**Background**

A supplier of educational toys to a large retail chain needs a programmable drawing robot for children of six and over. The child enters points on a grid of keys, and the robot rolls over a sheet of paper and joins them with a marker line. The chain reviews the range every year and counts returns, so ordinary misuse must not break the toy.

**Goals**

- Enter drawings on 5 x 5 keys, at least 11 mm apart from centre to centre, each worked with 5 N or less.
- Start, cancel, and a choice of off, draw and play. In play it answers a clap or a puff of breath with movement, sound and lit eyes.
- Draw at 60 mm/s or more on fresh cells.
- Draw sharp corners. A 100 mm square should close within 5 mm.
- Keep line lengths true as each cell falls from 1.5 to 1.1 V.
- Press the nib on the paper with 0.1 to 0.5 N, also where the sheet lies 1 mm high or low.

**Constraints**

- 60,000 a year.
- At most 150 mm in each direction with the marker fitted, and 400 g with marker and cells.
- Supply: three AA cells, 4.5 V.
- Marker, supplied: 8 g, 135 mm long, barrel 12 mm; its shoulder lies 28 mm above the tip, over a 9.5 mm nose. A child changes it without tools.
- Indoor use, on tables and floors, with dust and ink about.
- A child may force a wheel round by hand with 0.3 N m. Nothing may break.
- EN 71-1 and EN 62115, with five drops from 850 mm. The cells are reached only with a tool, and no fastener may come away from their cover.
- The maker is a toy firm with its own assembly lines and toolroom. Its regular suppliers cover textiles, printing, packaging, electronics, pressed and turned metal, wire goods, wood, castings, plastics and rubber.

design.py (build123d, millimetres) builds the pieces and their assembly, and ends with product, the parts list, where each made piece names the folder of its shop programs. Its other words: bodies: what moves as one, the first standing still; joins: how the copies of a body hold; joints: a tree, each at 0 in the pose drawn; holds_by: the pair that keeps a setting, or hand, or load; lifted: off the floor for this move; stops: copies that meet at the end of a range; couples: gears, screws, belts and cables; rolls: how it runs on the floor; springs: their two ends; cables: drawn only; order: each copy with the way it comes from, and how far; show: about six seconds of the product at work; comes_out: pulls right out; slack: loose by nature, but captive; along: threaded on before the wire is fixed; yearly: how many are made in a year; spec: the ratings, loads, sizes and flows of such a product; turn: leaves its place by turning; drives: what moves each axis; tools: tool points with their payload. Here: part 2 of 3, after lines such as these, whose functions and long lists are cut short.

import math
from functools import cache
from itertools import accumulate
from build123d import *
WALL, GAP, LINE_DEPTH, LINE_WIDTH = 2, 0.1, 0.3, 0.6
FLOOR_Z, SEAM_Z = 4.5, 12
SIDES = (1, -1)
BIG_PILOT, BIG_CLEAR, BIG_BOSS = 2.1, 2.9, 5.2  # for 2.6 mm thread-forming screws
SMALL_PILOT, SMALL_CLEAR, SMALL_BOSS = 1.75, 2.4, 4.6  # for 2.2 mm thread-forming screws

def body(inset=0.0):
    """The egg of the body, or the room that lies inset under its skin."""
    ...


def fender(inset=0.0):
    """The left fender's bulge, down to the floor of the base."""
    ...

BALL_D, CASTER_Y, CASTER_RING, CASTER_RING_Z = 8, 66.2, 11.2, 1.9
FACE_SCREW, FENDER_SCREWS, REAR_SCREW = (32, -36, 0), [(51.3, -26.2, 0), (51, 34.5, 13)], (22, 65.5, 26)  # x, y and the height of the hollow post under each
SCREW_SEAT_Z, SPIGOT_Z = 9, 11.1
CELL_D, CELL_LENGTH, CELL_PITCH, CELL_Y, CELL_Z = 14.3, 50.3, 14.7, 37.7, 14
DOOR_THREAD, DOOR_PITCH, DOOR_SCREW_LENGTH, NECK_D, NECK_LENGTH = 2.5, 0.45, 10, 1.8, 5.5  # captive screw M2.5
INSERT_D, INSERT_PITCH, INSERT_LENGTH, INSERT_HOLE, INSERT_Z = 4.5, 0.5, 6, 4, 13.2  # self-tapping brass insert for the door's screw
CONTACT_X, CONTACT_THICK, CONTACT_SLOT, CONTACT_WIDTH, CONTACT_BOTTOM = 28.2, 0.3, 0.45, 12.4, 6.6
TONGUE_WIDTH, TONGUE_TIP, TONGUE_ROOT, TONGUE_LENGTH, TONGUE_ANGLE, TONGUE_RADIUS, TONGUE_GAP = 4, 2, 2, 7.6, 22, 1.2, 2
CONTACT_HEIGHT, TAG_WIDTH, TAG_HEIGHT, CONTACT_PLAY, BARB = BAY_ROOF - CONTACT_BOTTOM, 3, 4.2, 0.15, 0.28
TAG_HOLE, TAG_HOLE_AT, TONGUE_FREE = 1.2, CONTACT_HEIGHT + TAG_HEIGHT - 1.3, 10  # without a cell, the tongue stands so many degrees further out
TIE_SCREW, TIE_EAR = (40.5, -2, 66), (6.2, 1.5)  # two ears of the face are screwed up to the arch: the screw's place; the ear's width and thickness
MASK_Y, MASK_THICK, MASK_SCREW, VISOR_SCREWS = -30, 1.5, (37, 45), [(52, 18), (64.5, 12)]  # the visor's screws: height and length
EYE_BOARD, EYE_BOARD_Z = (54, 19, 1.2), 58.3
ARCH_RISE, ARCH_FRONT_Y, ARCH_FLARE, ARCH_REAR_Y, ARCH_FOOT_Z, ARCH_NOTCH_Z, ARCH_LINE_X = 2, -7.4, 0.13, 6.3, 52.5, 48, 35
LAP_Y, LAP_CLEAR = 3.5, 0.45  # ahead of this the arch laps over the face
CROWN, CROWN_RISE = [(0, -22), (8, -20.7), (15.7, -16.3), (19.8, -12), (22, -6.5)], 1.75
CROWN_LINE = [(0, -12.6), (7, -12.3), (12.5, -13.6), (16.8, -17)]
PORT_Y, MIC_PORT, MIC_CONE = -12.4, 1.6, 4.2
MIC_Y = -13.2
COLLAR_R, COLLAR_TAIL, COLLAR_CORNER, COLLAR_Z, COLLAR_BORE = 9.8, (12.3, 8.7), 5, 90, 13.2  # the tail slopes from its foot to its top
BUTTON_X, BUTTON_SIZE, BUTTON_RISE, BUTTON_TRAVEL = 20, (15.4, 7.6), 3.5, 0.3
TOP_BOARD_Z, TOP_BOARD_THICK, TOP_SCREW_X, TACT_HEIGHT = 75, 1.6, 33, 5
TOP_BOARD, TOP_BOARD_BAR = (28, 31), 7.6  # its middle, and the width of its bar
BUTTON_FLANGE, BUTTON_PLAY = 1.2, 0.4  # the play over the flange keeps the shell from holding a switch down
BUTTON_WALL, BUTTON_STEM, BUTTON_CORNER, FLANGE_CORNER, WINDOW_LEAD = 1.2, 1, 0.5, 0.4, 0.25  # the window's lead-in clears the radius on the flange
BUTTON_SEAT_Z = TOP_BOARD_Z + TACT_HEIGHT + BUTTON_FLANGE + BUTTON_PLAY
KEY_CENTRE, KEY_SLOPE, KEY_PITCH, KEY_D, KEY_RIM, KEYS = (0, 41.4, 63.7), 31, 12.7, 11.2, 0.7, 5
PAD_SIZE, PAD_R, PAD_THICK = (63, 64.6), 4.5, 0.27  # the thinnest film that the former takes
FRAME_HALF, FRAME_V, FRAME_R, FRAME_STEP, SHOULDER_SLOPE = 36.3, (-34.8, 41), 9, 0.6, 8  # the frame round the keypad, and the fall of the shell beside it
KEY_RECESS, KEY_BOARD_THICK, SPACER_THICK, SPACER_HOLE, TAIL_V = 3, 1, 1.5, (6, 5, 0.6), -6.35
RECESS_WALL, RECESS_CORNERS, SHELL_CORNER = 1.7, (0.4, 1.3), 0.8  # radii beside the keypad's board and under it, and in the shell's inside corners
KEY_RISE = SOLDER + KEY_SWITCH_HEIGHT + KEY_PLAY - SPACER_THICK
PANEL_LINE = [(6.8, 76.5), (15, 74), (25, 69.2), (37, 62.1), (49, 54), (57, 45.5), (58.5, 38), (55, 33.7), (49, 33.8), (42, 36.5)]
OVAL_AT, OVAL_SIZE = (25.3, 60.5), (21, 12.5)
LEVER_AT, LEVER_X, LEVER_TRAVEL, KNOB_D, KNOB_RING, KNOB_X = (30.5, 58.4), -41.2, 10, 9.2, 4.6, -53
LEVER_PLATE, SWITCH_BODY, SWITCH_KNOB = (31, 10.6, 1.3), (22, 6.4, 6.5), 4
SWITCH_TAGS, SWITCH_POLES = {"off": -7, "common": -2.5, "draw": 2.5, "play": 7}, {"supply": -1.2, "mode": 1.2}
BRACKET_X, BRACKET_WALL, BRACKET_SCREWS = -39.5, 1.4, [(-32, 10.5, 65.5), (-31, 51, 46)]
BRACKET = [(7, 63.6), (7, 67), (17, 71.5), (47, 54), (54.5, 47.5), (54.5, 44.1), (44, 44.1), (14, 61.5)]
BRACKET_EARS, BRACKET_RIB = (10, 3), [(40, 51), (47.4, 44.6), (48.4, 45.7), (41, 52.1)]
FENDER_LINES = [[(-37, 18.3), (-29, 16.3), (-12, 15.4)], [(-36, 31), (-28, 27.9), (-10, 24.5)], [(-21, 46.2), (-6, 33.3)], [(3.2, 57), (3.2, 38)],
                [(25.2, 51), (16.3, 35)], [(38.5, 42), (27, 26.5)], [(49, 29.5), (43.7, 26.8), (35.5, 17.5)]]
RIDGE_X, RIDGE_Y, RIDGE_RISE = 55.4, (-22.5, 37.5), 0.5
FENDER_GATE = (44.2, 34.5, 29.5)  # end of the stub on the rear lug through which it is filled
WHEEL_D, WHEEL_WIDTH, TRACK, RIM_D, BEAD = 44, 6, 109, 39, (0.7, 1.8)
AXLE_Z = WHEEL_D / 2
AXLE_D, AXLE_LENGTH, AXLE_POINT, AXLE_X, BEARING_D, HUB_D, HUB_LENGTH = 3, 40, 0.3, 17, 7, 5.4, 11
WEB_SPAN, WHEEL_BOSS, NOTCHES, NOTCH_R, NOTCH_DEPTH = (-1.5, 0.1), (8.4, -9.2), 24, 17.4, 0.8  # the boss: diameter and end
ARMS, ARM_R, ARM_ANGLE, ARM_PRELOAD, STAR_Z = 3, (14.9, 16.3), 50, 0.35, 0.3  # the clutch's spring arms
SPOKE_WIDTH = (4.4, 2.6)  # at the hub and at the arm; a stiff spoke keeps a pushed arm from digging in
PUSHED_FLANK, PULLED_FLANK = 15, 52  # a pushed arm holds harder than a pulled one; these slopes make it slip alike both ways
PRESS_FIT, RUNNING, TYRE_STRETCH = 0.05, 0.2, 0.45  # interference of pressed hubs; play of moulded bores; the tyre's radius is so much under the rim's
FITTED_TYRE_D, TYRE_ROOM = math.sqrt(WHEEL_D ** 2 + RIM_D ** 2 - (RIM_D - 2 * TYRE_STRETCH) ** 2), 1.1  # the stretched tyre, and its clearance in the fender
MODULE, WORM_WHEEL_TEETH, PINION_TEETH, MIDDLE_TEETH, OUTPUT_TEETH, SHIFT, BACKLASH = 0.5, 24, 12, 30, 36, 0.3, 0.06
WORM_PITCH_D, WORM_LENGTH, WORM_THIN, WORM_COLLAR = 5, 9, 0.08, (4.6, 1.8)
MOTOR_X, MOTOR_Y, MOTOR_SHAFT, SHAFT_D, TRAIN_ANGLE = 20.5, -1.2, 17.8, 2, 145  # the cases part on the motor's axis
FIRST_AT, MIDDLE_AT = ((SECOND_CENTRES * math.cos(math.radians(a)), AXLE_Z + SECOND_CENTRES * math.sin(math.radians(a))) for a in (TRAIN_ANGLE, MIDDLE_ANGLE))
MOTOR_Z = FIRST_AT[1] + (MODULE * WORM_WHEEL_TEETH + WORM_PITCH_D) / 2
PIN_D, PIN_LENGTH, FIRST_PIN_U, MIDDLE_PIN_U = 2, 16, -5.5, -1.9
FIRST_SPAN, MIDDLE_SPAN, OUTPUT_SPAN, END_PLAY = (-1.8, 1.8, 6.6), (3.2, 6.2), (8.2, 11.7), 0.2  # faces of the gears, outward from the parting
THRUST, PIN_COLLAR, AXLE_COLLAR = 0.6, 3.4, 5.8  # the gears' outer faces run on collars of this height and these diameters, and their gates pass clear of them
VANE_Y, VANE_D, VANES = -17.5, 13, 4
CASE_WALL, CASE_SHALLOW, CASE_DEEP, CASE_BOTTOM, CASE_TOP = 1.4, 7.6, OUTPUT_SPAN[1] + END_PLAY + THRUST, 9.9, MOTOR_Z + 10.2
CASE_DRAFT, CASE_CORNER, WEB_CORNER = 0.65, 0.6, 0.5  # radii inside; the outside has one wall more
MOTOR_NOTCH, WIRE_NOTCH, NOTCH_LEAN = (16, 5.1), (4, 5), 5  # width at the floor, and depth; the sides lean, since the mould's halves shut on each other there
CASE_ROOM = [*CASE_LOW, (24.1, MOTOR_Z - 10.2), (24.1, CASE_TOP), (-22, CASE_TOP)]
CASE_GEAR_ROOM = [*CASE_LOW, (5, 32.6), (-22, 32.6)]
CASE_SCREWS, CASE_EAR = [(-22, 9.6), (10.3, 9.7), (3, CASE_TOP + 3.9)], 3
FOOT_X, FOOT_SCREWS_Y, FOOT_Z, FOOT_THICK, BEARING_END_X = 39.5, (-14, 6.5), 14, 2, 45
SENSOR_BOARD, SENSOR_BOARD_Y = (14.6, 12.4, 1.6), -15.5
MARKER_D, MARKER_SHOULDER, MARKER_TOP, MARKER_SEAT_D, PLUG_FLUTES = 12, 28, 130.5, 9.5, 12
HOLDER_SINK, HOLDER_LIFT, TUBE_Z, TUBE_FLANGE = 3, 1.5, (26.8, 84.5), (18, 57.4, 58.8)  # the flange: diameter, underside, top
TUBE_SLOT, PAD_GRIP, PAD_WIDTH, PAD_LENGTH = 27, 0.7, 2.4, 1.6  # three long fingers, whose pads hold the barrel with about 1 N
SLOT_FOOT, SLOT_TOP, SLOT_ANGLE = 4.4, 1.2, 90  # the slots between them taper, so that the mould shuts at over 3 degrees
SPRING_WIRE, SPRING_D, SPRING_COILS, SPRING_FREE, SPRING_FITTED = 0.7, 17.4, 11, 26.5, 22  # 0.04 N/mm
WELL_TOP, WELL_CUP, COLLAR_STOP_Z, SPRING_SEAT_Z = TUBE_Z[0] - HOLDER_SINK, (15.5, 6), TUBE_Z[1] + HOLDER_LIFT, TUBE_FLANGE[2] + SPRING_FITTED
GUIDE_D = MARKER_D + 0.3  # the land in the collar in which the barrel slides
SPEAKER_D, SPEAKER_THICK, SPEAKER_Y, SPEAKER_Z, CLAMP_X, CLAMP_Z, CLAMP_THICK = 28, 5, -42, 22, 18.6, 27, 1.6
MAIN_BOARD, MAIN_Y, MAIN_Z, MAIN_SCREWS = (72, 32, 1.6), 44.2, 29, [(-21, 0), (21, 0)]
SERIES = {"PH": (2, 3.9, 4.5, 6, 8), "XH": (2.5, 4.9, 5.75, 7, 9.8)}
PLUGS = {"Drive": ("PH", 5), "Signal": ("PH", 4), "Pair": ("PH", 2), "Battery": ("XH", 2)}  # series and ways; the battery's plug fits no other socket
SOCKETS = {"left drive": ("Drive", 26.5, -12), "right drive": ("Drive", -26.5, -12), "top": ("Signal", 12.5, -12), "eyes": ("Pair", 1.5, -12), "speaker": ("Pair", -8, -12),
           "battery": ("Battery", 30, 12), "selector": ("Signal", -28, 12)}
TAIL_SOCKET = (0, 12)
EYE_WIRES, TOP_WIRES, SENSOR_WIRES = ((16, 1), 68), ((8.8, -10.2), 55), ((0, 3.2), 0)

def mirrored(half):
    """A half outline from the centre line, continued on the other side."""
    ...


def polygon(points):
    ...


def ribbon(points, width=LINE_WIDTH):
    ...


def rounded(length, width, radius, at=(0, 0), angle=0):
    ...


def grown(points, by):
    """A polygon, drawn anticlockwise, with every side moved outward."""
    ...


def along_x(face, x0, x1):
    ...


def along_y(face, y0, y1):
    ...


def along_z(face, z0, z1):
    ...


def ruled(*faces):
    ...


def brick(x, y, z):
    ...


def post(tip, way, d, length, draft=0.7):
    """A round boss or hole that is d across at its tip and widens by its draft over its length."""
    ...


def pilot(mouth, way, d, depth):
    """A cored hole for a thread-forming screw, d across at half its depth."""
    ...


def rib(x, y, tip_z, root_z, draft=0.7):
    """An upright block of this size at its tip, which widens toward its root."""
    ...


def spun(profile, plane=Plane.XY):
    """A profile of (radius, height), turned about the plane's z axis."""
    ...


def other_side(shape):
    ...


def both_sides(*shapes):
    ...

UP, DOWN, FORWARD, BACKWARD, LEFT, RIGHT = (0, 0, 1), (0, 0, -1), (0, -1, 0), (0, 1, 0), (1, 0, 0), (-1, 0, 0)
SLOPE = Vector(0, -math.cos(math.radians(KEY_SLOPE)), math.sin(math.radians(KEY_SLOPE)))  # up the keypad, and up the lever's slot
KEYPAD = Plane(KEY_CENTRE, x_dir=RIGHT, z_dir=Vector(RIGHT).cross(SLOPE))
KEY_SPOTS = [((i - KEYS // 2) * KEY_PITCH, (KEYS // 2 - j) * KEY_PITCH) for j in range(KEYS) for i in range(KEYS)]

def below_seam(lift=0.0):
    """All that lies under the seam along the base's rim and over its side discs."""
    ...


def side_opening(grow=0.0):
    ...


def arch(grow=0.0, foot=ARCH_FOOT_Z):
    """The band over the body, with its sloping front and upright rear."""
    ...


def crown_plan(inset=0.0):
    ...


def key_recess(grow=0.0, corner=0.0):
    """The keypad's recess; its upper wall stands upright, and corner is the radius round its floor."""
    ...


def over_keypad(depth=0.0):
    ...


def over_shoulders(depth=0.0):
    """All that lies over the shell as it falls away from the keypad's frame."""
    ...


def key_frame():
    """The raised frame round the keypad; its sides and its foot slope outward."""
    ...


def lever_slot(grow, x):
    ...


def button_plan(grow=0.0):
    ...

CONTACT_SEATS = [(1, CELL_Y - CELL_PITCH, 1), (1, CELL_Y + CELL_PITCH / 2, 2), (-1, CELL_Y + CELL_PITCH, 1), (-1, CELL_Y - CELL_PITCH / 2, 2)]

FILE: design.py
def collar():
    """Round in front; behind, a square tail slopes down to the keypad's frame."""
    def level(z, grow, tail):
        r, c = COLLAR_R + grow, COLLAR_CORNER
        corner = [(r, tail - c), (r - 0.293 * c, tail - 0.293 * c), (r - c, tail)]
        arcs = [[(-r, 0), (0, -r), (r, 0)], corner, [(-x, y) for x, y in corner[::-1]]]
        return Pos(Z=z) * Face(Wire([edge for arc, after in zip(arcs, arcs[1:] + arcs[:1]) for edge in (Edge.make_three_point_arc(*arc), Edge.make_line(arc[-1], after[0]))]))
    foot, top = COLLAR_TAIL
    return ruled(level(80.5, 0.3, foot), level(COLLAR_Z - 0.8, 0, top), level(COLLAR_Z, -0.9, top - 0.9))


def lever_pad():
    """The wall round the lever's slot, which runs up into the roof; the lever slides on its flat inner face."""
    def level(grow, x):
        r, reach = KNOB_D / 2 + 0.2 + grow, Vector(LEVER_TRAVEL / 2, 0).rotate(Axis.Z, -KEY_SLOPE)
        front, rear = ([Vector(LEVER_AT) + reach * s + polar(r, a) for a in angles] for s, angles in ((-1, (181, 210, 270 - KEY_SLOPE)), (1, (270 - KEY_SLOPE, 300, 359))))
        sides = Wire.make_polygon([rear[-1], (rear[-1].X + 0.6, 85), (front[0].X - 0.6, 85), front[0]], close=False)
        return Plane.YZ.offset(x) * Face(Wire([Edge.make_three_point_arc(*front), Edge.make_line(front[-1], rear[0]), Edge.make_three_point_arc(*rear), *sides.edges()]))
    return ruled(level(1.25, LEVER_X + 1.2), level(5, -54)) & along_y(polygon([(-70, 40), (LEVER_X - 0.35, 40), (LEVER_X + 0.25, 90), (-70, 90)]), 0, 70)


def lap(grow=0.0):
    """Ahead of this face, which leans by its draft, the arch laps over the face shell."""
    return along_x(polygon([(-70, 0), (LAP_Y + 1.4 + grow, 0), (LAP_Y - 0.1 + grow, 95), (-70, 95)]), -70, 70)


def rear_room():
    """The room under the rear shell and under the arch's lap, rounded where the keypad's recess, the shoulder, the lever's pad and the lap's step meet the wall."""
    with BuildPart() as roof:
        add(key_recess(RECESS_WALL, RECESS_CORNERS[1]))
        add(over_shoulders(WALL - 0.2))
        fillet(roof.edges(Select.NEW), SHELL_CORNER)
        add(lever_pad())
        fillet(roof.edges(Select.NEW).filter_by_position(Axis.X, LEVER_X - 0.5, 0), SHELL_CORNER)
    with BuildPart() as room:
        add(body(WALL))
        add(lever_pad(), mode=Mode.SUBTRACT)
        fillet(room.edges(Select.NEW), SHELL_CORNER)
        add(roof.part, mode=Mode.SUBTRACT)
        fillet(room.edges(Select.NEW).sort_by(Axis.X)[-1], SHELL_CORNER)  # the left shoulder; the lever's pad braces the right one
    with BuildPart() as rebate:
        add(body(-LAP_CLEAR))
        add(lap(), mode=Mode.INTERSECT)
        fillet(rebate.edges(Select.NEW).filter_by_position(Axis.Z, SEAM_Z, 95), SHELL_CORNER)
    return room.part + rebate.part


def make_rear_shell():
    with BuildPart() as part:
        add(body())
        add(brick((-70, 70), (LAP_Y - 1, 90), (SEAM_Z + GAP, 95)), mode=Mode.INTERSECT)
        # panel lines on both flanks, and the blind oval on the left
        oval = rounded(*OVAL_SIZE, 5, OVAL_AT, -38) - rounded(OVAL_SIZE[0] - 1.4, OVAL_SIZE[1] - 1.4, 4.3, OVAL_AT, -38)
        add([*both_sides(along_x(ribbon(PANEL_LINE), 33.5, 60) - body(LINE_DEPTH)), along_x(oval.face(), 40, 60) - body(LINE_DEPTH)], mode=Mode.SUBTRACT)
        add(body(-0.6) & ruled(lever_slot(3.7, -42), lever_slot(3.3, -54)))  # rim of the lever's slot
        # the keypad's frame stands over the shoulders, and runs on over the skin to the arch
        add(body(-FRAME_STEP) & key_frame() & brick((-50, 50), (LAP_Y, 40), (74, 95)))
        add([over_keypad(), over_shoulders() - key_frame()], mode=Mode.SUBTRACT)
        # arch, crown plate and collar
        crown = (body(-CROWN_RISE) & along_z(crown_plan(), 78, 95)) - (along_z(ribbon(mirrored(CROWN_LINE)), 78, 95) - body(LINE_DEPTH - CROWN_RISE))
        add(crown & brick((-30, 30), (-30, ARCH_FRONT_Y + 0.7), (70, 95)))
        add(arch() - both_sides(brick((ARCH_LINE_X - LINE_WIDTH / 2, ARCH_LINE_X + LINE_WIDTH / 2), (-20, 20), (70, 95)) - arch(-LINE_DEPTH)))
        add(collar())
        # the room inside, with what stands in it
        bosses = [post((0, 0, SPRING_SEAT_Z), UP, SPRING_D + 1.2, 9), *(post(at, UP, SMALL_BOSS, 20) for at in BRACKET_SCREWS),
                  *both_sides(post((TOP_SCREW_X, 0, TOP_BOARD_Z), UP, SMALL_BOSS, 12), post((*REAR_SCREW[:2], SPIGOT_Z + REAR_SCREW[2]), UP, BIG_BOSS, 15),
                              post(TIE_SCREW, UP, SMALL_BOSS, 15), ruled(Pos(Z=BUTTON_SEAT_Z) * button_plan(1.3), Pos(Z=92) * button_plan(1.45)))]
        add(rear_room() - bosses, mode=Mode.SUBTRACT)
        add([side_opening(), key_recess(corner=RECESS_CORNERS[0]), ruled(lever_slot(-0.35, LEVER_X + 1.2), lever_slot(3.4, -54))], mode=Mode.SUBTRACT)
        add(along_x(rounded(LEVER_TRAVEL + KNOB_D + 0.4, KNOB_D + 0.4, 20, LEVER_AT, -KEY_SLOPE), LEVER_X + 1.2, LEVER_X - 3), mode=Mode.SUBTRACT)
        tail = KEYPAD.from_local_coords((0, TAIL_V, -KEY_RECESS - 1))
        add(rib((-10.5, 10.5), (tail.Y - 5, tail.Y + 9), tail.Z + 6, tail.Z - 10, 1), mode=Mode.SUBTRACT)  # window for the keypad's tail
        add(both_sides(ruled(Pos(Z=BUTTON_SEAT_Z - 1) * button_plan(0.2), Pos(Z=92) * button_plan(0.33)),
                       ruled(Pos(Z=74) * button_plan(1.7), Pos(Z=BUTTON_SEAT_Z) * button_plan(1.55))), mode=Mode.SUBTRACT)
        add(both_sides(ruled(*(Pos(Z=BUTTON_SEAT_Z + up) * button_plan(0.2 + WINDOW_LEAD - up) for up in (-WINDOW_LEAD, 2 * WINDOW_LEAD)))), mode=Mode.SUBTRACT)
        # the collar's bore: a guide and a stop for the marker's tube, a land for the barrel, and the mouth
        add(spun([(0, SPRING_SEAT_Z - 1), (8.2, SPRING_SEAT_Z - 1), (7.78, SPRING_SEAT_Z + 0.6), (7.72, COLLAR_STOP_Z), (GUIDE_D / 2, COLLAR_STOP_Z), (GUIDE_D / 2 + 0.02, COLLAR_STOP_Z + 1.5),
                  (COLLAR_BORE / 2, COLLAR_STOP_Z + 2.3), (COLLAR_BORE / 2 + 0.05, COLLAR_Z - 0.5), (COLLAR_BORE / 2 + 1.5, COLLAR_Z + 1), (0, COLLAR_Z + 1)]), mode=Mode.SUBTRACT)
        add(spun([(0, 84), (MIC_PORT / 2, 84), (MIC_PORT / 2, 86.6), (MIC_CONE / 2 + 0.9, 88.3), (0, 88.3)], Plane((0, PORT_Y, 0))), mode=Mode.SUBTRACT)
        add([*(pilot(at, UP, SMALL_PILOT, 5.6) for at in BRACKET_SCREWS),
             *both_sides(pilot((TOP_SCREW_X, 0, TOP_BOARD_Z), UP, SMALL_PILOT, 5.6), pilot(TIE_SCREW, UP, SMALL_PILOT, 7.4),
                         pilot((*REAR_SCREW[:2], SPIGOT_Z + REAR_SCREW[2]), UP, BIG_PILOT, 6.7))], mode=Mode.SUBTRACT)
    return part.part


@cache
def make_left_fender():
    with BuildPart() as part:
        add(fender())
        add([along_x(ribbon(line), 40, 66) - fender(LINE_DEPTH) for line in FENDER_LINES], mode=Mode.SUBTRACT)
        add(fender(-RIDGE_RISE) & along_z(rounded(30, RIDGE_Y[1] - RIDGE_Y[0], 3.5, (RIDGE_X - 15, sum(RIDGE_Y) / 2)), 34, 65))
        # the room inside leaves two lugs for the base's screws
        lugs = [ruled(*(Plane.YZ.offset(at) * Pos(y, SEAM_Z + rise + 3.5) * Face.make_rect(wide, 6.6 + high) for at, wide, high in ((x - 2.8, 5.3, 0), (66, 5.7, 0.4))))
                for x, y, rise in FENDER_SCREWS]
        add(below_seam(GAP), mode=Mode.SUBTRACT)
        add(fender(WALL) - lugs, mode=Mode.SUBTRACT)
        add([body(-GAP) - lugs, arch(0.15, ARCH_NOTCH_Z), brick((30, 41), (-60, 70), (0, 70))], mode=Mode.SUBTRACT)
        add(post(((TRACK + WHEEL_WIDTH) / 2 + TYRE_ROOM, 0, AXLE_Z), RIGHT, FITTED_TYRE_D + 2 * TYRE_ROOM, 3), mode=Mode.SUBTRACT)  # room for the tyre
        add([post((x, y, SPIGOT_Z + rise), UP, BIG_BOSS, 2.5) for x, y, rise in FENDER_SCREWS])
        add(post(FENDER_GATE, LEFT, 2.4, 4.4, 1.5))
        add([pilot((x, y, SPIGOT_Z + rise), UP, BIG_PILOT, 7) for x, y, rise in FENDER_SCREWS], mode=Mode.SUBTRACT)
    return part.part


def make_right_fender():
    with BuildPart() as part:
        add(other_side(make_left_fender()))
    return part.part


def button_pocket(side):
    """One of the two pockets beside a cap's stem, with its corners rounded."""
    length, width = (BUTTON_SIZE[0] - BUTTON_STEM) / 2 - BUTTON_WALL, BUTTON_SIZE[1] - 2 * BUTTON_WALL
    at, foot = (BUTTON_X + side * (BUTTON_STEM + length) / 2, 0), TOP_BOARD_Z + TACT_HEIGHT - 1
    with BuildPart() as pocket:
        add(ruled(*(Pos(Z=z) * rounded(length - less, width - less, BUTTON_CORNER + 0.3, at) for z, less in ((foot, 0), (93, 0.4)))))
        add(body(1.5 - BUTTON_RISE), mode=Mode.INTERSECT)
        fillet(pocket.edges(Select.NEW), BUTTON_CORNER)
    return pocket.part

def button(side, sign):
    """A cap that follows the arch, with a raised sign, a flange under the arch and a stem that meets its switch."""
    stem_z = TOP_BOARD_Z + TACT_HEIGHT
    with BuildPart() as part:
        add(ruled(Pos(Z=stem_z + 0.7) * button_plan(), Pos(Z=93) * button_plan(-0.15)) & body(-BUTTON_RISE))
        add(along_z(sign, 83, 94) & body(-BUTTON_RISE - 0.6))
        add(along_z(button_plan(1.1), stem_z, stem_z + BUTTON_FLANGE))
        fillet(part.edges(Select.NEW), FLANGE_CORNER)
        add([button_pocket(s) for s in SIDES], mode=Mode.SUBTRACT)
        if side < 0:
            add(other_side(part.part), mode=Mode.REPLACE)
    return part.part


def make_cancel_button():
    return button(1, (rounded(8, 1.7, 0.3, (BUTTON_X, 0), 40) + rounded(8, 1.7, 0.3, (BUTTON_X, 0), -40)).face())


def make_start_button():
    corners = [(BUTTON_X - 3.6, -2.9), (BUTTON_X + 4.4, 0), (BUTTON_X - 3.6, 2.9)]
    return button(-1, (polygon(corners) - polygon(grown(corners, -1))).face())


# ---- Keypad, selector and marker holder ----
def key_domes(z):
    return [spun([(0, z), (KEY_D / 2, z), (KEY_D / 2 - KEY_RIM, z + KEY_RISE), (0, z + KEY_RISE)], Plane((u, v, 0))) for u, v in KEY_SPOTS]


def make_keypad_face():
    """Embossed film, in the keypad's own plane."""
    with BuildPart() as part:
        with BuildSketch():
            RectangleRounded(*PAD_SIZE, PAD_R)
        extrude(amount=PAD_THICK)
        add(key_domes(PAD_THICK))
        add(key_domes(0), mode=Mode.SUBTRACT)
    return part.part


SPACER_PLAN = (PAD_SIZE[0], PAD_SIZE[1] - 1.3, PAD_R, (0, -0.65))
KEY_BOARD_PLAN = (PAD_SIZE[0] - 0.6, PAD_SIZE[1] - 2.2, PAD_R, (0, -0.8))


def make_keypad_spacer():
    with BuildPart() as part:
        with BuildSketch():
            add(rounded(*SPACER_PLAN))
            with Locations(KEY_SPOTS):
                RectangleRounded(*SPACER_HOLE, mode=Mode.SUBTRACT)
        extrude(amount=SPACER_THICK)
    return part.part


def make_lever():
    """Its knob points along +z, and it slides along x."""
    height, thick = LEVER_X - KNOB_X, LEVER_PLATE[2]
    with BuildPart() as part:
        with BuildSketch():
            SlotOverall(*LEVER_PLATE[:2])
        extrude(amount=thick)
        add(post((0, 0, thick + height), DOWN, KNOB_D - 0.3, height + 0.1))
        fillet(part.edges().sort_by(Axis.Z)[-1], 1.2)
        add(Pos(Z=thick + height) * Solid.make_torus(KNOB_RING / 2, LINE_WIDTH / 2), mode=Mode.SUBTRACT)
        # a square seat that takes the switch's knob along, and a core above it
        seat = SWITCH_KNOB + RUNNING * 0.75
        add([ruled(*(Pos(Z=z) * Face.make_rect(side, side) for z, side in ((0, seat + 0.6), (0.6, seat), (3.55, seat)))), post((0, 0, thick + height - 2), DOWN, 3.4, height - 3, 1)], mode=Mode.SUBTRACT)
    return part.part


def switch_room(grow, x):
    return Plane.YZ.offset(x) * rounded(SWITCH_BODY[0] + 2 * grow, SWITCH_BODY[1] + 2 * grow, 0.2 + max(grow - 0.2, 0), LEVER_AT, -KEY_SLOPE)


def make_switch_bracket():
    floor = BRACKET_X + SWITCH_BODY[2] + 0.05
    with BuildPart() as part:
        add(along_x(polygon(BRACKET[::-1]), BRACKET_X, BRACKET_X + BRACKET_WALL))
        add(ruled(switch_room(1.45, BRACKET_X + 0.5), switch_room(1.3, floor + 1.3)))
        # the upper ear runs on to the cup, and a rib ties the lower one to it
        add(ruled(Plane.YZ.offset(BRACKET_X + 0.5) * polygon(grown(BRACKET_RIB, 0.08)), Plane.YZ.offset(floor) * polygon(BRACKET_RIB)))
        for (x, y, z), reach in zip(BRACKET_SCREWS, BRACKET_EARS):
            add(ruled(*(Plane.YZ.offset(at) * polygon([(y - 3 - more, z - 1.6 - more), (y + reach + more, z - 1.6 - more), (y + reach + more, z + rise), (y - 3 - more, z + rise)])
                        for at, more, rise in ((BRACKET_X + 0.5, 0.2, 0.07), (x + 3, 0, -0.04)))))
            add(post((x, y, z + 1), DOWN, SMALL_CLEAR, 4, 0), mode=Mode.SUBTRACT)
        add([ruled(switch_room(0.15, BRACKET_X - 1), switch_room(0.05, floor)), along_x(rounded(17, 3.8, 0.6, LEVER_AT, -KEY_SLOPE), floor - 1, floor + 3)], mode=Mode.SUBTRACT)
    return part.part


def make_marker_tube():
    """The marker's shoulder rests on the ledge at its foot, where three fingers grip the barrel; the spring bears on its flange."""
    (foot, top), (flange, under, over), r = TUBE_Z, TUBE_FLANGE, MARKER_D / 2
    grip, pad_top = r - PAD_GRIP / 2, MARKER_SHOULDER + PAD_LENGTH
    with BuildPart() as part:
        with BuildSketch(Plane.XZ):
            Polygon((5, foot), (r + 1.15, foot), (r + 1.45, under), (flange / 2, under), (flange / 2, over), (r + 1.9, over), (r + 1.55, top - 0.6),
                    (r + 1.25, top), (r + 0.64, top), (r + 0.05, MARKER_SHOULDER), (5, MARKER_SHOULDER), align=None)
        revolve(axis=Axis.Z)
        pad = along_y(polygon([(grip, MARKER_SHOULDER - 0.5), (r + 0.5, MARKER_SHOULDER - 0.5), (r + 0.5, pad_top + 2.6), (grip, pad_top)]), -PAD_WIDTH / 2, PAD_WIDTH / 2)
        with PolarLocations(0, 3, 30):
            add(pad)
        slot = along_x(polygon([(-SLOT_FOOT / 2, foot), (SLOT_FOOT / 2, foot), (SLOT_TOP / 2, foot + TUBE_SLOT), (-SLOT_TOP / 2, foot + TUBE_SLOT)]), 3, 10)
        with PolarLocations(0, 3, SLOT_ANGLE):
            add(slot, mode=Mode.SUBTRACT)
    return part.part


def make_holder_spring():
    with BuildPart() as part:
        with BuildSketch():
            Circle(SPRING_D / 2)
            Circle(SPRING_D / 2 - SPRING_WIRE, mode=Mode.SUBTRACT)
        extrude(amount=SPRING_FITTED)
    return part.part


def make_speaker_clamp():
    r, rise = SPEAKER_D / 2, CLAMP_Z - SPEAKER_Z
    with BuildPart() as part:
        with BuildSketch(Plane.XZ):
            with Locations((0, -rise)):
                Circle(r + CLAMP_THICK)
            Rectangle(2 * CLAMP_X + 6, CLAMP_THICK, align=(Align.CENTER, Align.MIN))
            with Locations((0, -rise)):
                Circle(r, mode=Mode.SUBTRACT)
            Rectangle(60, 30, align=(Align.CENTER, Align.MAX), mode=Mode.SUBTRACT)
        extrude(amount=4, both=True)
        add(rib((-30, 30), (-2.7, 2.7), 12, -1, 1), mode=Mode.INTERSECT)
        with Locations((CLAMP_X, 0), (-CLAMP_X, 0)):
            Cylinder(SMALL_CLEAR / 2, 6, mode=Mode.SUBTRACT)
    return part.part


def make_microphone_boot():
    """Rubber sleeve from the top board to the crown plate, which it follows."""
    with BuildPart() as part:
        add(spun([(2.84, 0), (3.9, 0), (3.8, 5), (3, 7), (2.9, 14), (1.85, 14), (1.95, 5.5), (2.2, 4), (2.84, 3.6)], Plane((0, MIC_Y, TOP_BOARD_Z))))
        add(body(-LAP_CLEAR - 0.3), mode=Mode.INTERSECT)
    return part.part


# ---- Battery contacts ----
# Nickel-plated spring strip. The free tongues stand 47.4 apart, and press the shortest cell (49.2) with 3 N
def tongue_spots(cells):
    return [(k - (cells - 1) / 2) * CELL_PITCH for k in range(cells)]


TONGUE_ALLOWANCE = math.radians(TONGUE_ANGLE) * (TONGUE_RADIUS + CONTACT_THICK / 2)


def contact_outline(cells):
    """The blank: x across, y up the slot. Its edges follow the sides of the slot, into which two barbs bite; an end contact has a solder tag."""
    half = (CONTACT_WIDTH + (cells - 1) * CELL_PITCH) / 2
    edge = half - CONTACT_PLAY
    right = [(edge, 0), (edge, 2), (half + BARB, 2.6), (half + 0.15, 4.2), (half + 0.1, CONTACT_HEIGHT - 3), (edge, CONTACT_HEIGHT)]
    if cells == 1:
        right += [(TAG_WIDTH / 2, CONTACT_HEIGHT), (TAG_WIDTH / 2, CONTACT_HEIGHT + TAG_HEIGHT)]
    return right + [(-x, y) for x, y in right[::-1]]


def tongue_edge(gap=0.0):
    """The right edge of the flat tongue, which tapers beyond its bend, or of the window round it."""
    bent = TONGUE_ROOT + TONGUE_ALLOWANCE
    return [(TONGUE_WIDTH / 2 + gap, TONGUE_ROOT), (TONGUE_WIDTH / 2 + gap, bent), (TONGUE_TIP / 2 + gap, bent + TONGUE_LENGTH + gap)]


def contact(cells):
    centre, a = Vector(TONGUE_ROOT, CONTACT_THICK + TONGUE_RADIUS), math.radians(TONGUE_ANGLE)
    arcs = [[centre + Vector(math.sin(t), -math.cos(t)) * r for t in (0, a / 2, a)] for r in (TONGUE_RADIUS, TONGUE_RADIUS + CONTACT_THICK)]
    bend = Face(Wire([*(Edge.make_three_point_arc(*arc) for arc in arcs), *(Edge.make_line(arcs[0][k], arcs[1][k]) for k in (0, 2))]))
    blade = Plane((0, arcs[1][2].X, arcs[1][2].Y), x_dir=LEFT, z_dir=(0, -math.sin(a), math.cos(a)))
    taper = polygon([(-TONGUE_WIDTH / 2, 0), (TONGUE_WIDTH / 2, 0), (TONGUE_TIP / 2, TONGUE_LENGTH), (-TONGUE_TIP / 2, TONGUE_LENGTH)])
    window, spots = tongue_edge(TONGUE_GAP), [(x, 0) for x in tongue_spots(cells)]
    with BuildPart() as part:
        with BuildSketch():
            add(polygon(contact_outline(cells)))
            with Locations(spots):
                add(polygon(window + [(-x, y) for x, y in window[::-1]]), mode=Mode.SUBTRACT)
            if cells == 1:
                with Locations((0, TAG_HOLE_AT)):
                    Circle(TAG_HOLE / 2, mode=Mode.SUBTRACT)
        extrude(amount=CONTACT_THICK)
        with Locations(spots):
            add([along_x(bend, -TONGUE_WIDTH / 2, TONGUE_WIDTH / 2), blade * along_z(taper, 0, CONTACT_THICK)])
    return part.part


def make_end_contact():
    return contact(1)


def make_bridge_contact():
    return contact(2)


# ---- Drives ----
# Worm and two spur stages in a split case
def gear_face(teeth, shift):
    """Involute teeth of 20 degrees; one tooth points along +x."""
    pitch, pressure = MODULE * teeth / 2, math.radians(20)
    base, root, tip = pitch * math.cos(pressure), pitch + MODULE * (shift - 1.25), pitch + MODULE * (shift + 1)

    def half_angle(r):
        a = math.acos(min(base / r, 1))
        return (MODULE * (math.pi / 2 + 2 * shift * math.tan(pressure)) - BACKLASH) / 2 / pitch + math.tan(pressure) - pressure - math.tan(a) + a

    radii, edges = (root, (max(base, root) + tip) / 2 - 0.1, tip), []
    for k in range(teeth):
        up, down, after = ([Vector(r, 0).rotate(Axis.Z, 360 * j / teeth + math.degrees(s * half_angle(r))) for r in radii] for j, s in ((k, -1), (k, 1), (k + 1, -1)))
        edges += [Edge.make_three_point_arc(*up), Edge.make_line(up[2], down[2]), Edge.make_three_point_arc(*down), Edge.make_line(down[0], after[0])]
    return Face(Wire(edges))


def bore(d, z0, z1, draft=0.0):
    """A through bore with a lead-in at each end; it is d across at z1."""
    wide = d / 2 + (z1 - z0) * math.tan(math.radians(draft))
    return spun([(0, z0), (wide + 0.3, z0), (wide, z0 + 0.3), (d / 2, z1 - 0.3), (d / 2 + 0.3, z1), (0, z1)])


def make_worm_wheel():
    low, middle, high = FIRST_SPAN
    with BuildPart() as part:
        add([along_z(gear_face(WORM_WHEEL_TEETH, 0), low, middle), along_z(gear_face(PINION_TEETH, SHIFT), middle, high)])
        add([spun([(2.2, low), (4.2, low), (4.1, low + 1.6), (2.3, low + 1.6)]), bore(PIN_D + RUNNING * 0.75, low, high)], mode=Mode.SUBTRACT)
    return part.part


def make_middle_gear():
    (low, high), end = MIDDLE_SPAN, OUTPUT_SPAN[1]
    with BuildPart() as part:
        add([post((0, 0, END_PLAY), UP, 4.2, low, 1), along_z(gear_face(MIDDLE_TEETH, -SHIFT), low, high), along_z(gear_face(PINION_TEETH, SHIFT), high, end)])
        add([spun([(2.6, low), (5.4, low), (5.3, low + 1.2), (2.7, low + 1.2)]), bore(PIN_D + RUNNING * 0.75, END_PLAY, end)], mode=Mode.SUBTRACT)
    return part.part


def make_output_gear():
    low, high = OUTPUT_SPAN
    with BuildPart() as part:
        add([post((0, 0, END_PLAY), UP, 5.8, low, 0.7), along_z(gear_face(OUTPUT_TEETH, -SHIFT), low, high)])
        add([spun([(3.2, low), (6.9, low), (6.8, low + 1.6), (3.3, low + 1.6)]), bore(AXLE_D - PRESS_FIT, END_PLAY, high)], mode=Mode.SUBTRACT)
    return part.part


def make_worm():
    """Single start, right hand; half way along, its thread stands on +x. A plain collar toward the motor takes the gate."""
    lead, pitch = math.pi * MODULE, WORM_PITCH_D / 2
    root, tip = pitch - 1.25 * MODULE, pitch + MODULE
    gap = [(r, 0, s * ((lead / 2 + WORM_THIN) / 2 + (r - pitch) * math.tan(math.radians(20)))) for r, s in ((root, -1), (tip + 0.05, -1), (tip + 0.05, 1), (root, 1))]
    turn = Solid.sweep(polygon(gap), Wire([Edge.make_helix(lead, lead, pitch)]), is_frenet=True)
    with BuildPart() as part:
        Cylinder(tip, WORM_LENGTH, rotation=(0, 0, 90))
        for k in range(-4, 3):
            add(Pos(Z=(k + 0.5) * lead) * turn, mode=Mode.SUBTRACT)
        add(post((0, 0, -WORM_LENGTH / 2), DOWN, *WORM_COLLAR, 0))
        add(bore(SHAFT_D - PRESS_FIT, -WORM_LENGTH / 2 - WORM_COLLAR[1], WORM_LENGTH / 2), mode=Mode.SUBTRACT)
    return part.part


def make_encoder_disc():
    with BuildPart() as part:
        with BuildSketch():
            Circle(VANE_D / 2)
            notch = polygon([(0, 0), *((VANE_D * math.cos(a), VANE_D * math.sin(a)) for a in (-math.pi / VANES / 2, math.pi / VANES / 2))])
            with PolarLocations(0, VANES):
                add(notch, mode=Mode.SUBTRACT)
            Circle(3)
        extrude(amount=0.5, both=True)
        add(post((0, 0, 2.8), DOWN, 4.4, 2.5, 1))
        add(bore(SHAFT_D - PRESS_FIT, -0.5, 2.8), mode=Mode.SUBTRACT)
    return part.part


def case_tub(plan, deep, way, wall=0.0):
    """A room of the case, or the skin that lies this wall outside it: drafted, with all corners rounded."""
    parting = Plane((MOTOR_X, 0, 0), z_dir=(way, 0, 0))
    with BuildPart() as tub:
        add(along_x(polygon(grown(plan, wall)), MOTOR_X, MOTOR_X + way * (deep + wall)))
        draft(tub.faces() - tub.faces().filter_by(Axis.X), parting, CASE_DRAFT)
        fillet(tub.edges() - tub.edges().group_by(Axis(parting.origin, parting.z_dir))[0], CASE_CORNER + wall)
    return tub.part


def case_notches(way, grow=0.0, reach=3):
    """The notch for the motor's end cap in the rear wall, and that for the encoder's wires in the roof."""
    def section(middle, width, depth):
        half, flare = width / 2 + grow, (depth + grow + 1) * math.tan(math.radians(NOTCH_LEAN))
        mouth, floor = MOTOR_X - way, MOTOR_X + way * (depth + grow)
        return polygon([(mouth, middle - half - flare), (floor, middle - half), (floor, middle + half), (mouth, middle + half + flare)])

    rear = max(y for y, _ in CASE_ROOM)
    return [along_y(section(MOTOR_Z, *MOTOR_NOTCH), rear - 1, rear + reach),
            along_z(section(SENSOR_BOARD_Y + SENSOR_WIRES[0][1], *WIRE_NOTCH), CASE_TOP - 0.3, CASE_TOP + reach)]


def case_half(way):
    """The left gear case's outer (1) or inner (-1) half."""
    def x(u):
        return MOTOR_X + way * u

    def inward(at, u, d, length, draft=1):
        return post((x(u), *at), (way, 0, 0), d, length, draft)

    def web(y, z, tip=0, root=CASE_SHALLOW + 0.5):
        corners = [(y[0], z[0]), (y[1], z[0]), (y[1], z[1]), (y[0], z[1])]
        return ruled(Plane.YZ.offset(x(tip)) * polygon(corners), Plane.YZ.offset(x(root)) * polygon(grown(corners, abs(root - tip) / 100)))

    def lengthwise(edge):
        return edge.bounding_box().size.X > 2

    axle, board_z = (0, AXLE_Z), CASE_TOP - SENSOR_BOARD[2] - 0.25
    with BuildPart() as part:
        add(case_tub(CASE_ROOM, CASE_SHALLOW, way, CASE_WALL))
        if way > 0:
            add(case_tub(CASE_GEAR_ROOM, CASE_DEEP, way, CASE_WALL))
            step = part.edges().filter_by_position(Axis.X, x(CASE_SHALLOW + CASE_WALL - 0.01), x(CASE_SHALLOW + CASE_WALL + 0.01))
            fillet(step.filter_by(Axis.Y).sort_by(Axis.Z)[1], CASE_CORNER)
        add(case_tub(CASE_ROOM, CASE_SHALLOW, way), mode=Mode.SUBTRACT)
        ear = 6 if way > 0 else CASE_EAR
        add([post((x(ear), *at), (-way, 0, 0), 5.4, ear, 1) for at in CASE_SCREWS])
        fillet(part.edges(Select.NEW).filter_by(lengthwise), CASE_CORNER)
        # the motor's front web, and the ledges of the encoder board
        add(web((MOTOR_Y - 1.35, MOTOR_Y - 0.15), (MOTOR_Z - 4.6, CASE_TOP + 0.5)))
        fillet(part.edges(Select.NEW).filter_by(lambda edge: abs(edge.center().X - MOTOR_X) > 1 and abs(edge.center().Y - MOTOR_Y) < 2), WEB_CORNER)
        ends = SENSOR_BOARD_Y - SENSOR_BOARD[1] / 2, SENSOR_BOARD_Y + SENSOR_BOARD[1] / 2
        add([web((ends[0] - 1, ends[0] + 0.9), (board_z - 1.2, board_z)), web((ends[1] - 1, ends[1] + 1.35), (board_z - 1.2, board_z)),
             web((ends[1] + 0.2, ends[1] + 1.35), (board_z - 0.5, CASE_TOP + 0.5))])
        add([post((MOTOR_X, MOTOR_Y - 3, MOTOR_Z), BACKWARD, 6.1, 4, 0), *case_notches(way)], mode=Mode.SUBTRACT)
        if way > 0:
            add(case_tub(CASE_GEAR_ROOM, CASE_DEEP, way), mode=Mode.SUBTRACT)
            foot = web((FOOT_SCREWS_Y[0] - 3.3, FOOT_SCREWS_Y[1] + 3.3), (FOOT_Z + 0.04, FOOT_Z + FOOT_THICK - 0.04), FOOT_X + 3.5 - MOTOR_X, CASE_DEEP + 0.2)
            add([inward(FIRST_AT, FIRST_SPAN[2] + END_PLAY + THRUST, 4, CASE_DEEP - FIRST_SPAN[2] - THRUST), post((BEARING_END_X, *axle), RIGHT, BEARING_D, BEARING_END_X - x(CASE_DEEP + 0.5)),
                 foot.fillet(WEB_CORNER, foot.edges().filter_by(lengthwise))])
            fillet(part.edges(Select.NEW), CASE_CORNER)
            add(post((x(CASE_DEEP + 3.1), *MIDDLE_AT), RIGHT, 4.6, 2.6, 1))
            add([inward(at, face + END_PLAY, d, THRUST + 0.3) for at, face, d in ((FIRST_AT, FIRST_SPAN[2], PIN_COLLAR), (MIDDLE_AT, OUTPUT_SPAN[1], PIN_COLLAR), (axle, OUTPUT_SPAN[1], AXLE_COLLAR))])
            add([*(post((FOOT_X, y, FOOT_Z - 1), UP, BIG_CLEAR, 4, 0) for y in FOOT_SCREWS_Y), *(inward(at, -1, SMALL_PILOT - 0.05, 8, 0.55) for at in CASE_SCREWS),
                 inward(FIRST_AT, 0, PIN_D, FIRST_PIN_U + PIN_LENGTH + 0.2, 0), inward(MIDDLE_AT, 0, PIN_D, MIDDLE_PIN_U + PIN_LENGTH + 0.2, 0)], mode=Mode.SUBTRACT)
            add(Plane((x(CASE_DEEP - THRUST), *axle), z_dir=LEFT) * bore(AXLE_D + RUNNING * 0.75, 0, BEARING_END_X - x(CASE_DEEP - THRUST), 0.55), mode=Mode.SUBTRACT)
        else:
            add([inward(FIRST_AT, END_PLAY - FIRST_SPAN[0], 4.2, 6), inward(MIDDLE_AT, 0, 4.4, CASE_SHALLOW + 0.5), inward(axle, 0, 6, CASE_SHALLOW + 0.5)])
            fillet(part.edges(Select.NEW), CASE_CORNER)
            add([*(inward(at, -1, SMALL_CLEAR, CASE_EAR + 2, 0) for at in CASE_SCREWS), inward(FIRST_AT, 0, PIN_D, -FIRST_PIN_U, 0), inward(MIDDLE_AT, 0, PIN_D, -MIDDLE_PIN_U, 0)], mode=Mode.SUBTRACT)
            add(Plane((x(0), *axle), z_dir=RIGHT) * bore(AXLE_D + RUNNING / 4, 0, CASE_SHALLOW + CASE_WALL, 0.55), mode=Mode.SUBTRACT)
    return part.part


@cache
def make_left_outer_case():
    return case_half(1)


@cache
def make_left_inner_case():
    return case_half(-1)


def make_right_outer_case():
    with BuildPart() as part:
        add(other_side(make_left_outer_case()))
    return part.part


def make_right_inner_case():
    with BuildPart() as part:
        add(other_side(make_left_inner_case()))
    return part.part


def make_axle():
    """Knurled under the output gear and under the clutch."""
    with BuildPart() as part:
        Cylinder(AXLE_D / 2, AXLE_LENGTH, align=(Align.CENTER, Align.CENTER, Align.MIN))
        chamfer(part.edges().filter_by(GeomType.CIRCLE), AXLE_POINT)
    return part.part


def rim_line(squeeze=0.0):
    """The rim with its bead, from the inner face to the outer."""
    r, half = RIM_D / 2 - squeeze, WHEEL_WIDTH / 2
    return [(r - 0.04, -half), (r, -BEAD[1] / 2), (r + BEAD[0], -0.3), (r + BEAD[0], 0.3), (r, BEAD[1] / 2), (r - 0.04, half)]


def polar(r, angle):
    return Vector(r, 0).rotate(Axis.Z, angle)


def clutch_tooth(apex, depth, foot):
    """A notch of the wheel or a nose of the clutch, with its apex on +x; under its flanks it runs straight in to the foot's radius."""
    pushed, pulled = (math.degrees(depth / math.tan(math.radians(slope)) / (apex - depth / 2)) for slope in (PUSHED_FLANK, PULLED_FLANK))
    ramp = [polar(apex - depth * t, pushed * t) for t in (0, 0.5, 1)]
    sides = Wire.make_polygon([ramp[-1], polar(foot, pushed), polar(foot, -pulled), polar(apex - depth, -pulled), ramp[0]], close=False)
    return Face(Wire([Edge.make_three_point_arc(*ramp), *sides.edges()]))


def make_wheel():
    """It runs on the clutch's sleeve, and is driven through the notches in its rim."""
    half, inside, (low, high), (boss, end) = WHEEL_WIDTH / 2, RIM_D / 2 - 1.5, WEB_SPAN, WHEEL_BOSS
    with BuildPart() as part:
        with BuildSketch(Plane.XZ):
            Polygon((0, end), (boss / 2, end), (boss / 2 + 0.1, low), (inside - 0.1, low), (inside, -half), *rim_line(), (NOTCH_R, half), (NOTCH_R, high), (0, high), align=None)
        revolve(axis=Axis.Z)
        with PolarLocations(0, 6):
            add(brick((boss / 2 - 0.5, inside + 0.3), (-0.5, 0.5), (0.3 - half, low + 0.5)))
        with PolarLocations(0, NOTCHES):
            add(along_z(clutch_tooth(NOTCH_R + NOTCH_DEPTH, NOTCH_DEPTH + 0.1, NOTCH_R - 1), high, half), mode=Mode.SUBTRACT)
        add(post((0, 0, half - HUB_LENGTH - 2), UP, HUB_D + RUNNING * 0.75 - 0.05, HUB_LENGTH), mode=Mode.SUBTRACT)
    return part.part


def make_clutch():
    """Three spring arms drive the wheel. When a hand forces it round, they ride out of its notches before the gears' teeth come to harm."""
    half, (inner, outer) = WHEEL_WIDTH / 2, ARM_R
    arcs = [[polar(r, a) for a in (-ARM_ANGLE, -ARM_ANGLE / 2, 15)] for r in ARM_R]
    arm = Face(Wire([*(Edge.make_three_point_arc(*arc) for arc in arcs), *(Edge.make_line(arcs[0][k], arcs[1][k]) for k in (0, 2))]))
    tooth = clutch_tooth(NOTCH_R + NOTCH_DEPTH + ARM_PRELOAD, NOTCH_DEPTH + ARM_PRELOAD - 0.1, (inner + outer) / 2)
    nose = ruled(Pos(Z=STAR_Z) * tooth.scale(0.97, about=(0, 0, 0)), Pos(Z=STAR_Z + 0.7) * tooth, Pos(Z=half) * tooth)  # with a lead-in
    root, tip = SPOKE_WIDTH
    spoke = Rot(Z=-ARM_ANGLE) * polygon([(0, -root / 2), (outer - 0.2, -tip), (outer, 0), (inner - 1, 0), (0, root / 2)])
    with BuildPart() as part:
        with BuildSketch(Plane.XY.offset(STAR_Z)):
            Circle(WHEEL_BOSS[0] / 2)
            with PolarLocations(0, ARMS):
                add(arm + spoke)
        extrude(amount=half - STAR_Z)
        with PolarLocations(0, ARMS):
            add(nose)
        add(post((0, 0, half - HUB_LENGTH), UP, HUB_D, HUB_LENGTH - 1))
        add(bore(AXLE_D - PRESS_FIT, half - HUB_LENGTH, half), mode=Mode.SUBTRACT)
    return part.part


def make_tyre():
    """As moulded; it is stretched over the rim."""
    half = WHEEL_WIDTH / 2
    with BuildPart() as part:
        with BuildSketch(Plane.XZ) as section:
            Polygon(*rim_line(TYRE_STRETCH)[::-1], (WHEEL_D / 2, -half), (WHEEL_D / 2, half), align=None)
            fillet(section.vertices().group_by(Axis.X)[-1], 0.8)
        revolve(axis=Axis.Z)
    return part.part


# ---- Circuit boards ----
# Outline, holes and thickness of each
def board(plan, holes, thick):
    with BuildPart() as part:
        with BuildSketch():
            add(plan)
            for x, y, d in holes:
                with Locations((x, y)):
                    Circle(d / 2, mode=Mode.SUBTRACT)
        extrude(amount=thick)
    return part.part


def top_board_plan():
    """A bar under both buttons that goes round the marker tube and carries the microphone."""
    with BuildSketch() as sketch:
        SlotOverall(2 * TOP_SCREW_X + TOP_BOARD_BAR, TOP_BOARD_BAR)
        with Locations((0, -2.9)):
            RectangleRounded(*TOP_BOARD, 9)
        fillet(sketch.vertices().filter_by(lambda v: 10 < abs(v.X) < 15 and abs(abs(v.Y) - TOP_BOARD_BAR / 2) < 0.01), 1)
    return sketch.sketch.face()


def board_layouts():
    return {"Main board": (rounded(*MAIN_BOARD[:2], 3), [(x, y, SMALL_CLEAR) for x, y in MAIN_SCREWS], MAIN_BOARD[2]),
            "Keypad board": (rounded(*KEY_BOARD_PLAN), [], KEY_BOARD_THICK),
            "Eye board": (rounded(*EYE_BOARD[:2], 5), [(0, z - EYE_BOARD_Z, SMALL_CLEAR) for z, _ in VISOR_SCREWS], EYE_BOARD[2]),
            "Top board": (top_board_plan(), [(0, 0, SPRING_D + 1), *((s * TOP_SCREW_X, 0, SMALL_CLEAR) for s in SIDES)], TOP_BOARD_THICK),
            "Encoder board": (rounded(*SENSOR_BOARD[:2], 0.6), [], SENSOR_BOARD[2])}


def make_main_board():
    return board(*board_layouts()["Main board"])


def make_keypad_board():
    return board(*board_layouts()["Keypad board"])


def make_eye_board():
    return board(*board_layouts()["Eye board"])


def make_top_board():
    return board(*board_layouts()["Top board"])


def make_encoder_board():
    return board(*board_layouts()["Encoder board"])


# ---- Bought parts ----
def solid_of(*shapes, less=()):
    with BuildPart() as part:
        add(list(shapes))
        if less:
            add(list(less), mode=Mode.SUBTRACT)
    return part.part


def make_screw(d, length, head_d, head_height, point):
    """Pan head with a cross recess; it bears on z = 0."""
    shank = [(0, -length), (d / 2 * (0.2 if point > 0.5 else 0.75), -length), (d / 2, point - length), (d / 2, 0)]
    head = [(head_d / 2, 0), (head_d / 2, head_height * 0.55), (head_d / 3, head_height), (0, head_height)]
    cross = [Rot(Z=a) * along_y(polygon([(0, head_height * 0.3), (d * 0.55, head_height + 0.1), (-d * 0.55, head_height + 0.1)]), -0.25, 0.25) for a in (0, 90)]
    return solid_of(spun(shank + head), less=cross)


def make_door_screw():
    neck = spun([(NECK_D / 2, 0), (DOOR_THREAD, 0), (DOOR_THREAD, -NECK_LENGTH), (DOOR_THREAD / 2, -NECK_LENGTH), (NECK_D / 2, 0.3 - NECK_LENGTH)])
    return solid_of(make_screw(DOOR_THREAD, DOOR_SCREW_LENGTH, 5, 2.1, 0.3), less=[neck])


def make_insert():
    return solid_of(post((0, 0, 0), DOWN, INSERT_D, INSERT_LENGTH, 0), less=[post((0, 0, 1), DOWN, DOOR_THREAD, INSERT_LENGTH + 2, 0)])


def make_caster_ball():
    return solid_of(Solid.make_sphere(BALL_D / 2))


def make_gear_pin():
    r = PIN_D / 2
    return solid_of(spun([(0, 0), (r - 0.2, 0), (r, 0.2), (r, PIN_LENGTH - 0.2), (r - 0.2, PIN_LENGTH), (0, PIN_LENGTH)]))


def make_cell():
    r = CELL_D / 2
    return solid_of(spun([(0, 0), (r - 0.4, 0), (r, 0.5), (r, 48.6), (r - 0.4, 49.1), (2.55, 49.1), (2.55, CELL_LENGTH), (0, CELL_LENGTH)]))


def make_motor():
    """130 size: the can lies below z = 0, its flats face x, and two tags stand on its end cap."""
    can = (post((0, 0, -25), UP, 20, 25, 0) & brick((-7.5, 7.5), (-11, 11), (-26, 1))).solid()
    can = can.fillet(0.5, can.edges().group_by(Axis.Z)[0] + can.edges().group_by(Axis.Z)[-1])
    tags = [brick((-1, 1), (s * 7 - 0.15, s * 7 + 0.15), (-28.5, -25)) for s in SIDES]
    return solid_of(can, post((0, 0, 0), UP, 6, 1.6, 0), post((0, 0, -27), UP, 10, 2, 0), *tags, less=[post((0, 0, -22), UP, SHAFT_D + 0.06, 25, 0)])


def make_motor_shaft():
    return solid_of(spun([(0, -21.95), (SHAFT_D / 2, -21.95), (SHAFT_D / 2, MOTOR_SHAFT - 0.2), (SHAFT_D / 2 - 0.2, MOTOR_SHAFT), (0, MOTOR_SHAFT)]))


def make_light_barrier():
    return solid_of(brick((-1.3, 1.3), (-2.75, 2.75), (0, 4.8)), less=[brick((-2, 2), (-1.5, 1.5), (1.2, 5))])


def make_marker():
    """Barrel, cap seat and stepped nose."""
    return solid_of(spun([(1.9, 5), (2.6, 5), (2.9, 10), (3.3, 10), (3.5, 17), (MARKER_SEAT_D / 2 - 0.4, 18.5), (MARKER_SEAT_D / 2, 20), (MARKER_SEAT_D / 2, MARKER_SHOULDER),
                          (MARKER_D / 2 - 0.3, MARKER_SHOULDER), (MARKER_D / 2, MARKER_SHOULDER + 0.8), (MARKER_D / 2, MARKER_TOP - 1), (5, MARKER_TOP - 1), (5, 30), (1.9, 28)]))


def make_marker_nib():
    return solid_of(spun([(0, 0), (0.5, 0), (1.2, 0.9), (1.9, 3.8), (1.9, 28), (0, 28)]))


def make_marker_plug():
    z = MARKER_TOP
    flutes = [Rot(Z=360 * k / PLUG_FLUTES) * brick((4.6, 6), (-0.45, 0.45), (z + 0.6, z + 6)) for k in range(PLUG_FLUTES)]
    return solid_of(spun([(0, z - 6), (5, z - 6), (5, z - 1), (MARKER_D / 2, z - 1), (MARKER_D / 2, z), (5, z + 0.4), (5, z + 4.3), (4.7, z + 4.8), (3.6, z + 4.8), (3.5, z - 4), (0, z - 4)]), less=flutes)


def make_speaker():
    r, t = SPEAKER_D / 2, SPEAKER_THICK / 2
    return solid_of(spun([(0, t - 0.4), (4, t - 0.8), (5, t - 1.4), (r - 1.5, t - 0.4), (r - 1.5, t), (r, t), (r, -t), (8, -t), (8, -t - 2), (0, -t - 2)]),
                    *(brick((s * 3 - 1, s * 3 + 1), (9, 11), (-t - 1, -t)) for s in SIDES))


def make_microphone():
    return solid_of(post((0, 0, 0), UP, 6, 3.5, 0))


def make_tact_switch():
    return solid_of(brick((-3, 3), (-3, 3), (0, 3.5)), less=[post((0, 0, 2.5 - BUTTON_TRAVEL), UP, 3.6, 2, 0)])


def make_tact_plunger():
    return solid_of(post((0, 0, 2.5), UP, 3.5, TACT_HEIGHT - 2.5, 0))

def make_slide_switch():
    """Its face lies at z = 0; a row of four tags for each pole stands behind it."""
    length, width, depth = SWITCH_BODY
    run = (LEVER_TRAVEL + SWITCH_KNOB) / 2
    tags = [brick((x - 0.6, x + 0.6), (y - 0.2, y + 0.2), (-depth - 4, -depth)) for x in SWITCH_TAGS.values() for y in SWITCH_POLES.values()]
    return solid_of(along_z(rounded(length, width, 0.3), -depth, 0), *tags, less=[brick((-run, run), (-SWITCH_KNOB / 2 - 0.05, SWITCH_KNOB / 2 + 0.05), (-3.05, 1))])


def make_switch_knob():
    return solid_of(brick((-SWITCH_KNOB / 2, SWITCH_KNOB / 2), (-SWITCH_KNOB / 2, SWITCH_KNOB / 2), (-3, 3.4)))


def socket_sizes(kind):
    """Half its length and width, its height, and the height with the plug in."""
    series, ways = PLUGS[kind]
    pitch, beyond, width, height, mated = SERIES[series]
    return ((ways - 1) * pitch + beyond) / 2, width / 2, height, mated


def make_socket(kind):
    x, y, height, _ = socket_sizes(kind)
    return solid_of(brick((-x, x), (-y, y), (0, height)), less=[brick((0.5 - x, x - 0.5), (0.5 - y, y - 0.5), (1.5, height + 1)), brick((-0.55, 0.55), (0, y + 1), (2.5, height + 1))])


def make_plug(kind):
    x, y, _, mated = socket_sizes(kind)
    return solid_of(brick((0.5 - x, x - 0.5), (0.5 - y, y - 0.5), (1.5, mated)), brick((-0.5, 0.5), (y - 0.5, y), (3, mated)))


# ---- Where the pieces go ----
def on_axis(side, at, x=MOTOR_X, tooth=0.0):
    """A piece on a cross axis, with its z pointing outward and its first tooth at this angle from +y."""
    return Plane((side * x, *at), x_dir=(0, math.cos(math.radians(tooth)), math.sin(math.radians(tooth))), z_dir=(side, 0, 0)).location


def meshing(at, teeth, tooth, other_at, other_teeth):
    """The angle of a tooth of the other gear, so that the two mesh."""
    line = math.degrees(math.atan2(other_at[1] - at[1], other_at[0] - at[0]))
    return line + 180 - (180 - teeth * (line - tooth)) / other_teeth


def facing(at, way, x_dir=None):
    return Plane(at, x_dir=x_dir or (LEFT if abs(Vector(way).X) < 0.9 else BACKWARD), z_dir=way).location


FIRST_TOOTH = 90 + 180 / WORM_WHEEL_TEETH
MIDDLE_TOOTH = meshing(FIRST_AT, PINION_TEETH, FIRST_TOOTH, MIDDLE_AT, MIDDLE_TEETH)
OUTPUT_TOOTH = meshing(MIDDLE_AT, PINION_TEETH, MIDDLE_TOOTH, (0, AXLE_Z), OUTPUT_TEETH)
LEVER_LOW = Vector(0, *LEVER_AT) - SLOPE * (LEVER_TRAVEL / 2)
MAIN_TOP = MAIN_Z + MAIN_BOARD[2]
SENSOR_Z = CASE_TOP - 0.25
TAIL_SOCKET_SIZE, TAIL_END = (15.2, 5.3, 1.9), (11, 5.5, 0.3)  # flat cable socket, 10 ways at 1 mm, and the cable's stiffened end
MAIN_TAIL, KEYPAD_TAIL = Location((TAIL_SOCKET[0], MAIN_Y + TAIL_SOCKET[1], MAIN_TOP), (0, 0, 180)), KEYPAD.location * Location((0, TAIL_V, -KEY_RECESS), (0, 180, 0))


def make_tail_socket():
    length, width, height = TAIL_SOCKET_SIZE
    return solid_of(brick((-length / 2, length / 2), (-width / 2, width / 2), (0, height)), less=[brick((-TAIL_END[0] / 2, TAIL_END[0] / 2), (-width, -0.5), (1.02 - TAIL_END[2] / 2, 0.98 + TAIL_END[2] / 2))])


def make_tail_end():
    width, length, thick = TAIL_END
    return solid_of(brick((-width / 2, width / 2), (-0.5 - length, -0.5), (1 - thick / 2, 1 + thick / 2)))


def sockets(kind):
    return [Location((x, MAIN_Y + y, MAIN_TOP)) for its_kind, x, y in SOCKETS.values() if its_kind == kind]


if __name__ == "__main__":
    here = Location()
    housing_screw, case_screw = make_screw(2.6, 8, 4.9, 2.1, 2), make_screw(2.2, 8, 4.2, 1.8, 1.7)
    short_screw, tail_end = make_screw(2.2, 6.5, 4.2, 1.8, 1.7), make_tail_end()
    motor, shaft, worm, disc, pin = make_motor(), make_motor_shaft(), make_worm(), make_encoder_disc(), make_gear_pin()
    first, middle, output, axle, clutch, wheel, tyre = make_worm_wheel(), make_middle_gear(), make_output_gear(), make_axle(), make_clutch(), make_wheel(), make_tyre()
    sensor_board, barrier, cell, tact, plunger, tail = make_encoder_board(), make_light_barrier(), make_cell(), make_tact_switch(), make_tact_plunger(), make_tail_socket()
    contacts = {1: make_end_contact(), 2: make_bridge_contact()}
    socket, plug = {kind: make_socket(kind) for kind in PLUGS}, {kind: make_plug(kind) for kind in PLUGS}
    seats = {n: [facing((s * CONTACT_X, y, CONTACT_BOTTOM), (-s, 0, 0), (0, -s, 0)) for s, y, cells in CONTACT_SEATS if cells == n] for n in contacts}
    board_depth = KEY_RECESS - KEY_BOARD_THICK
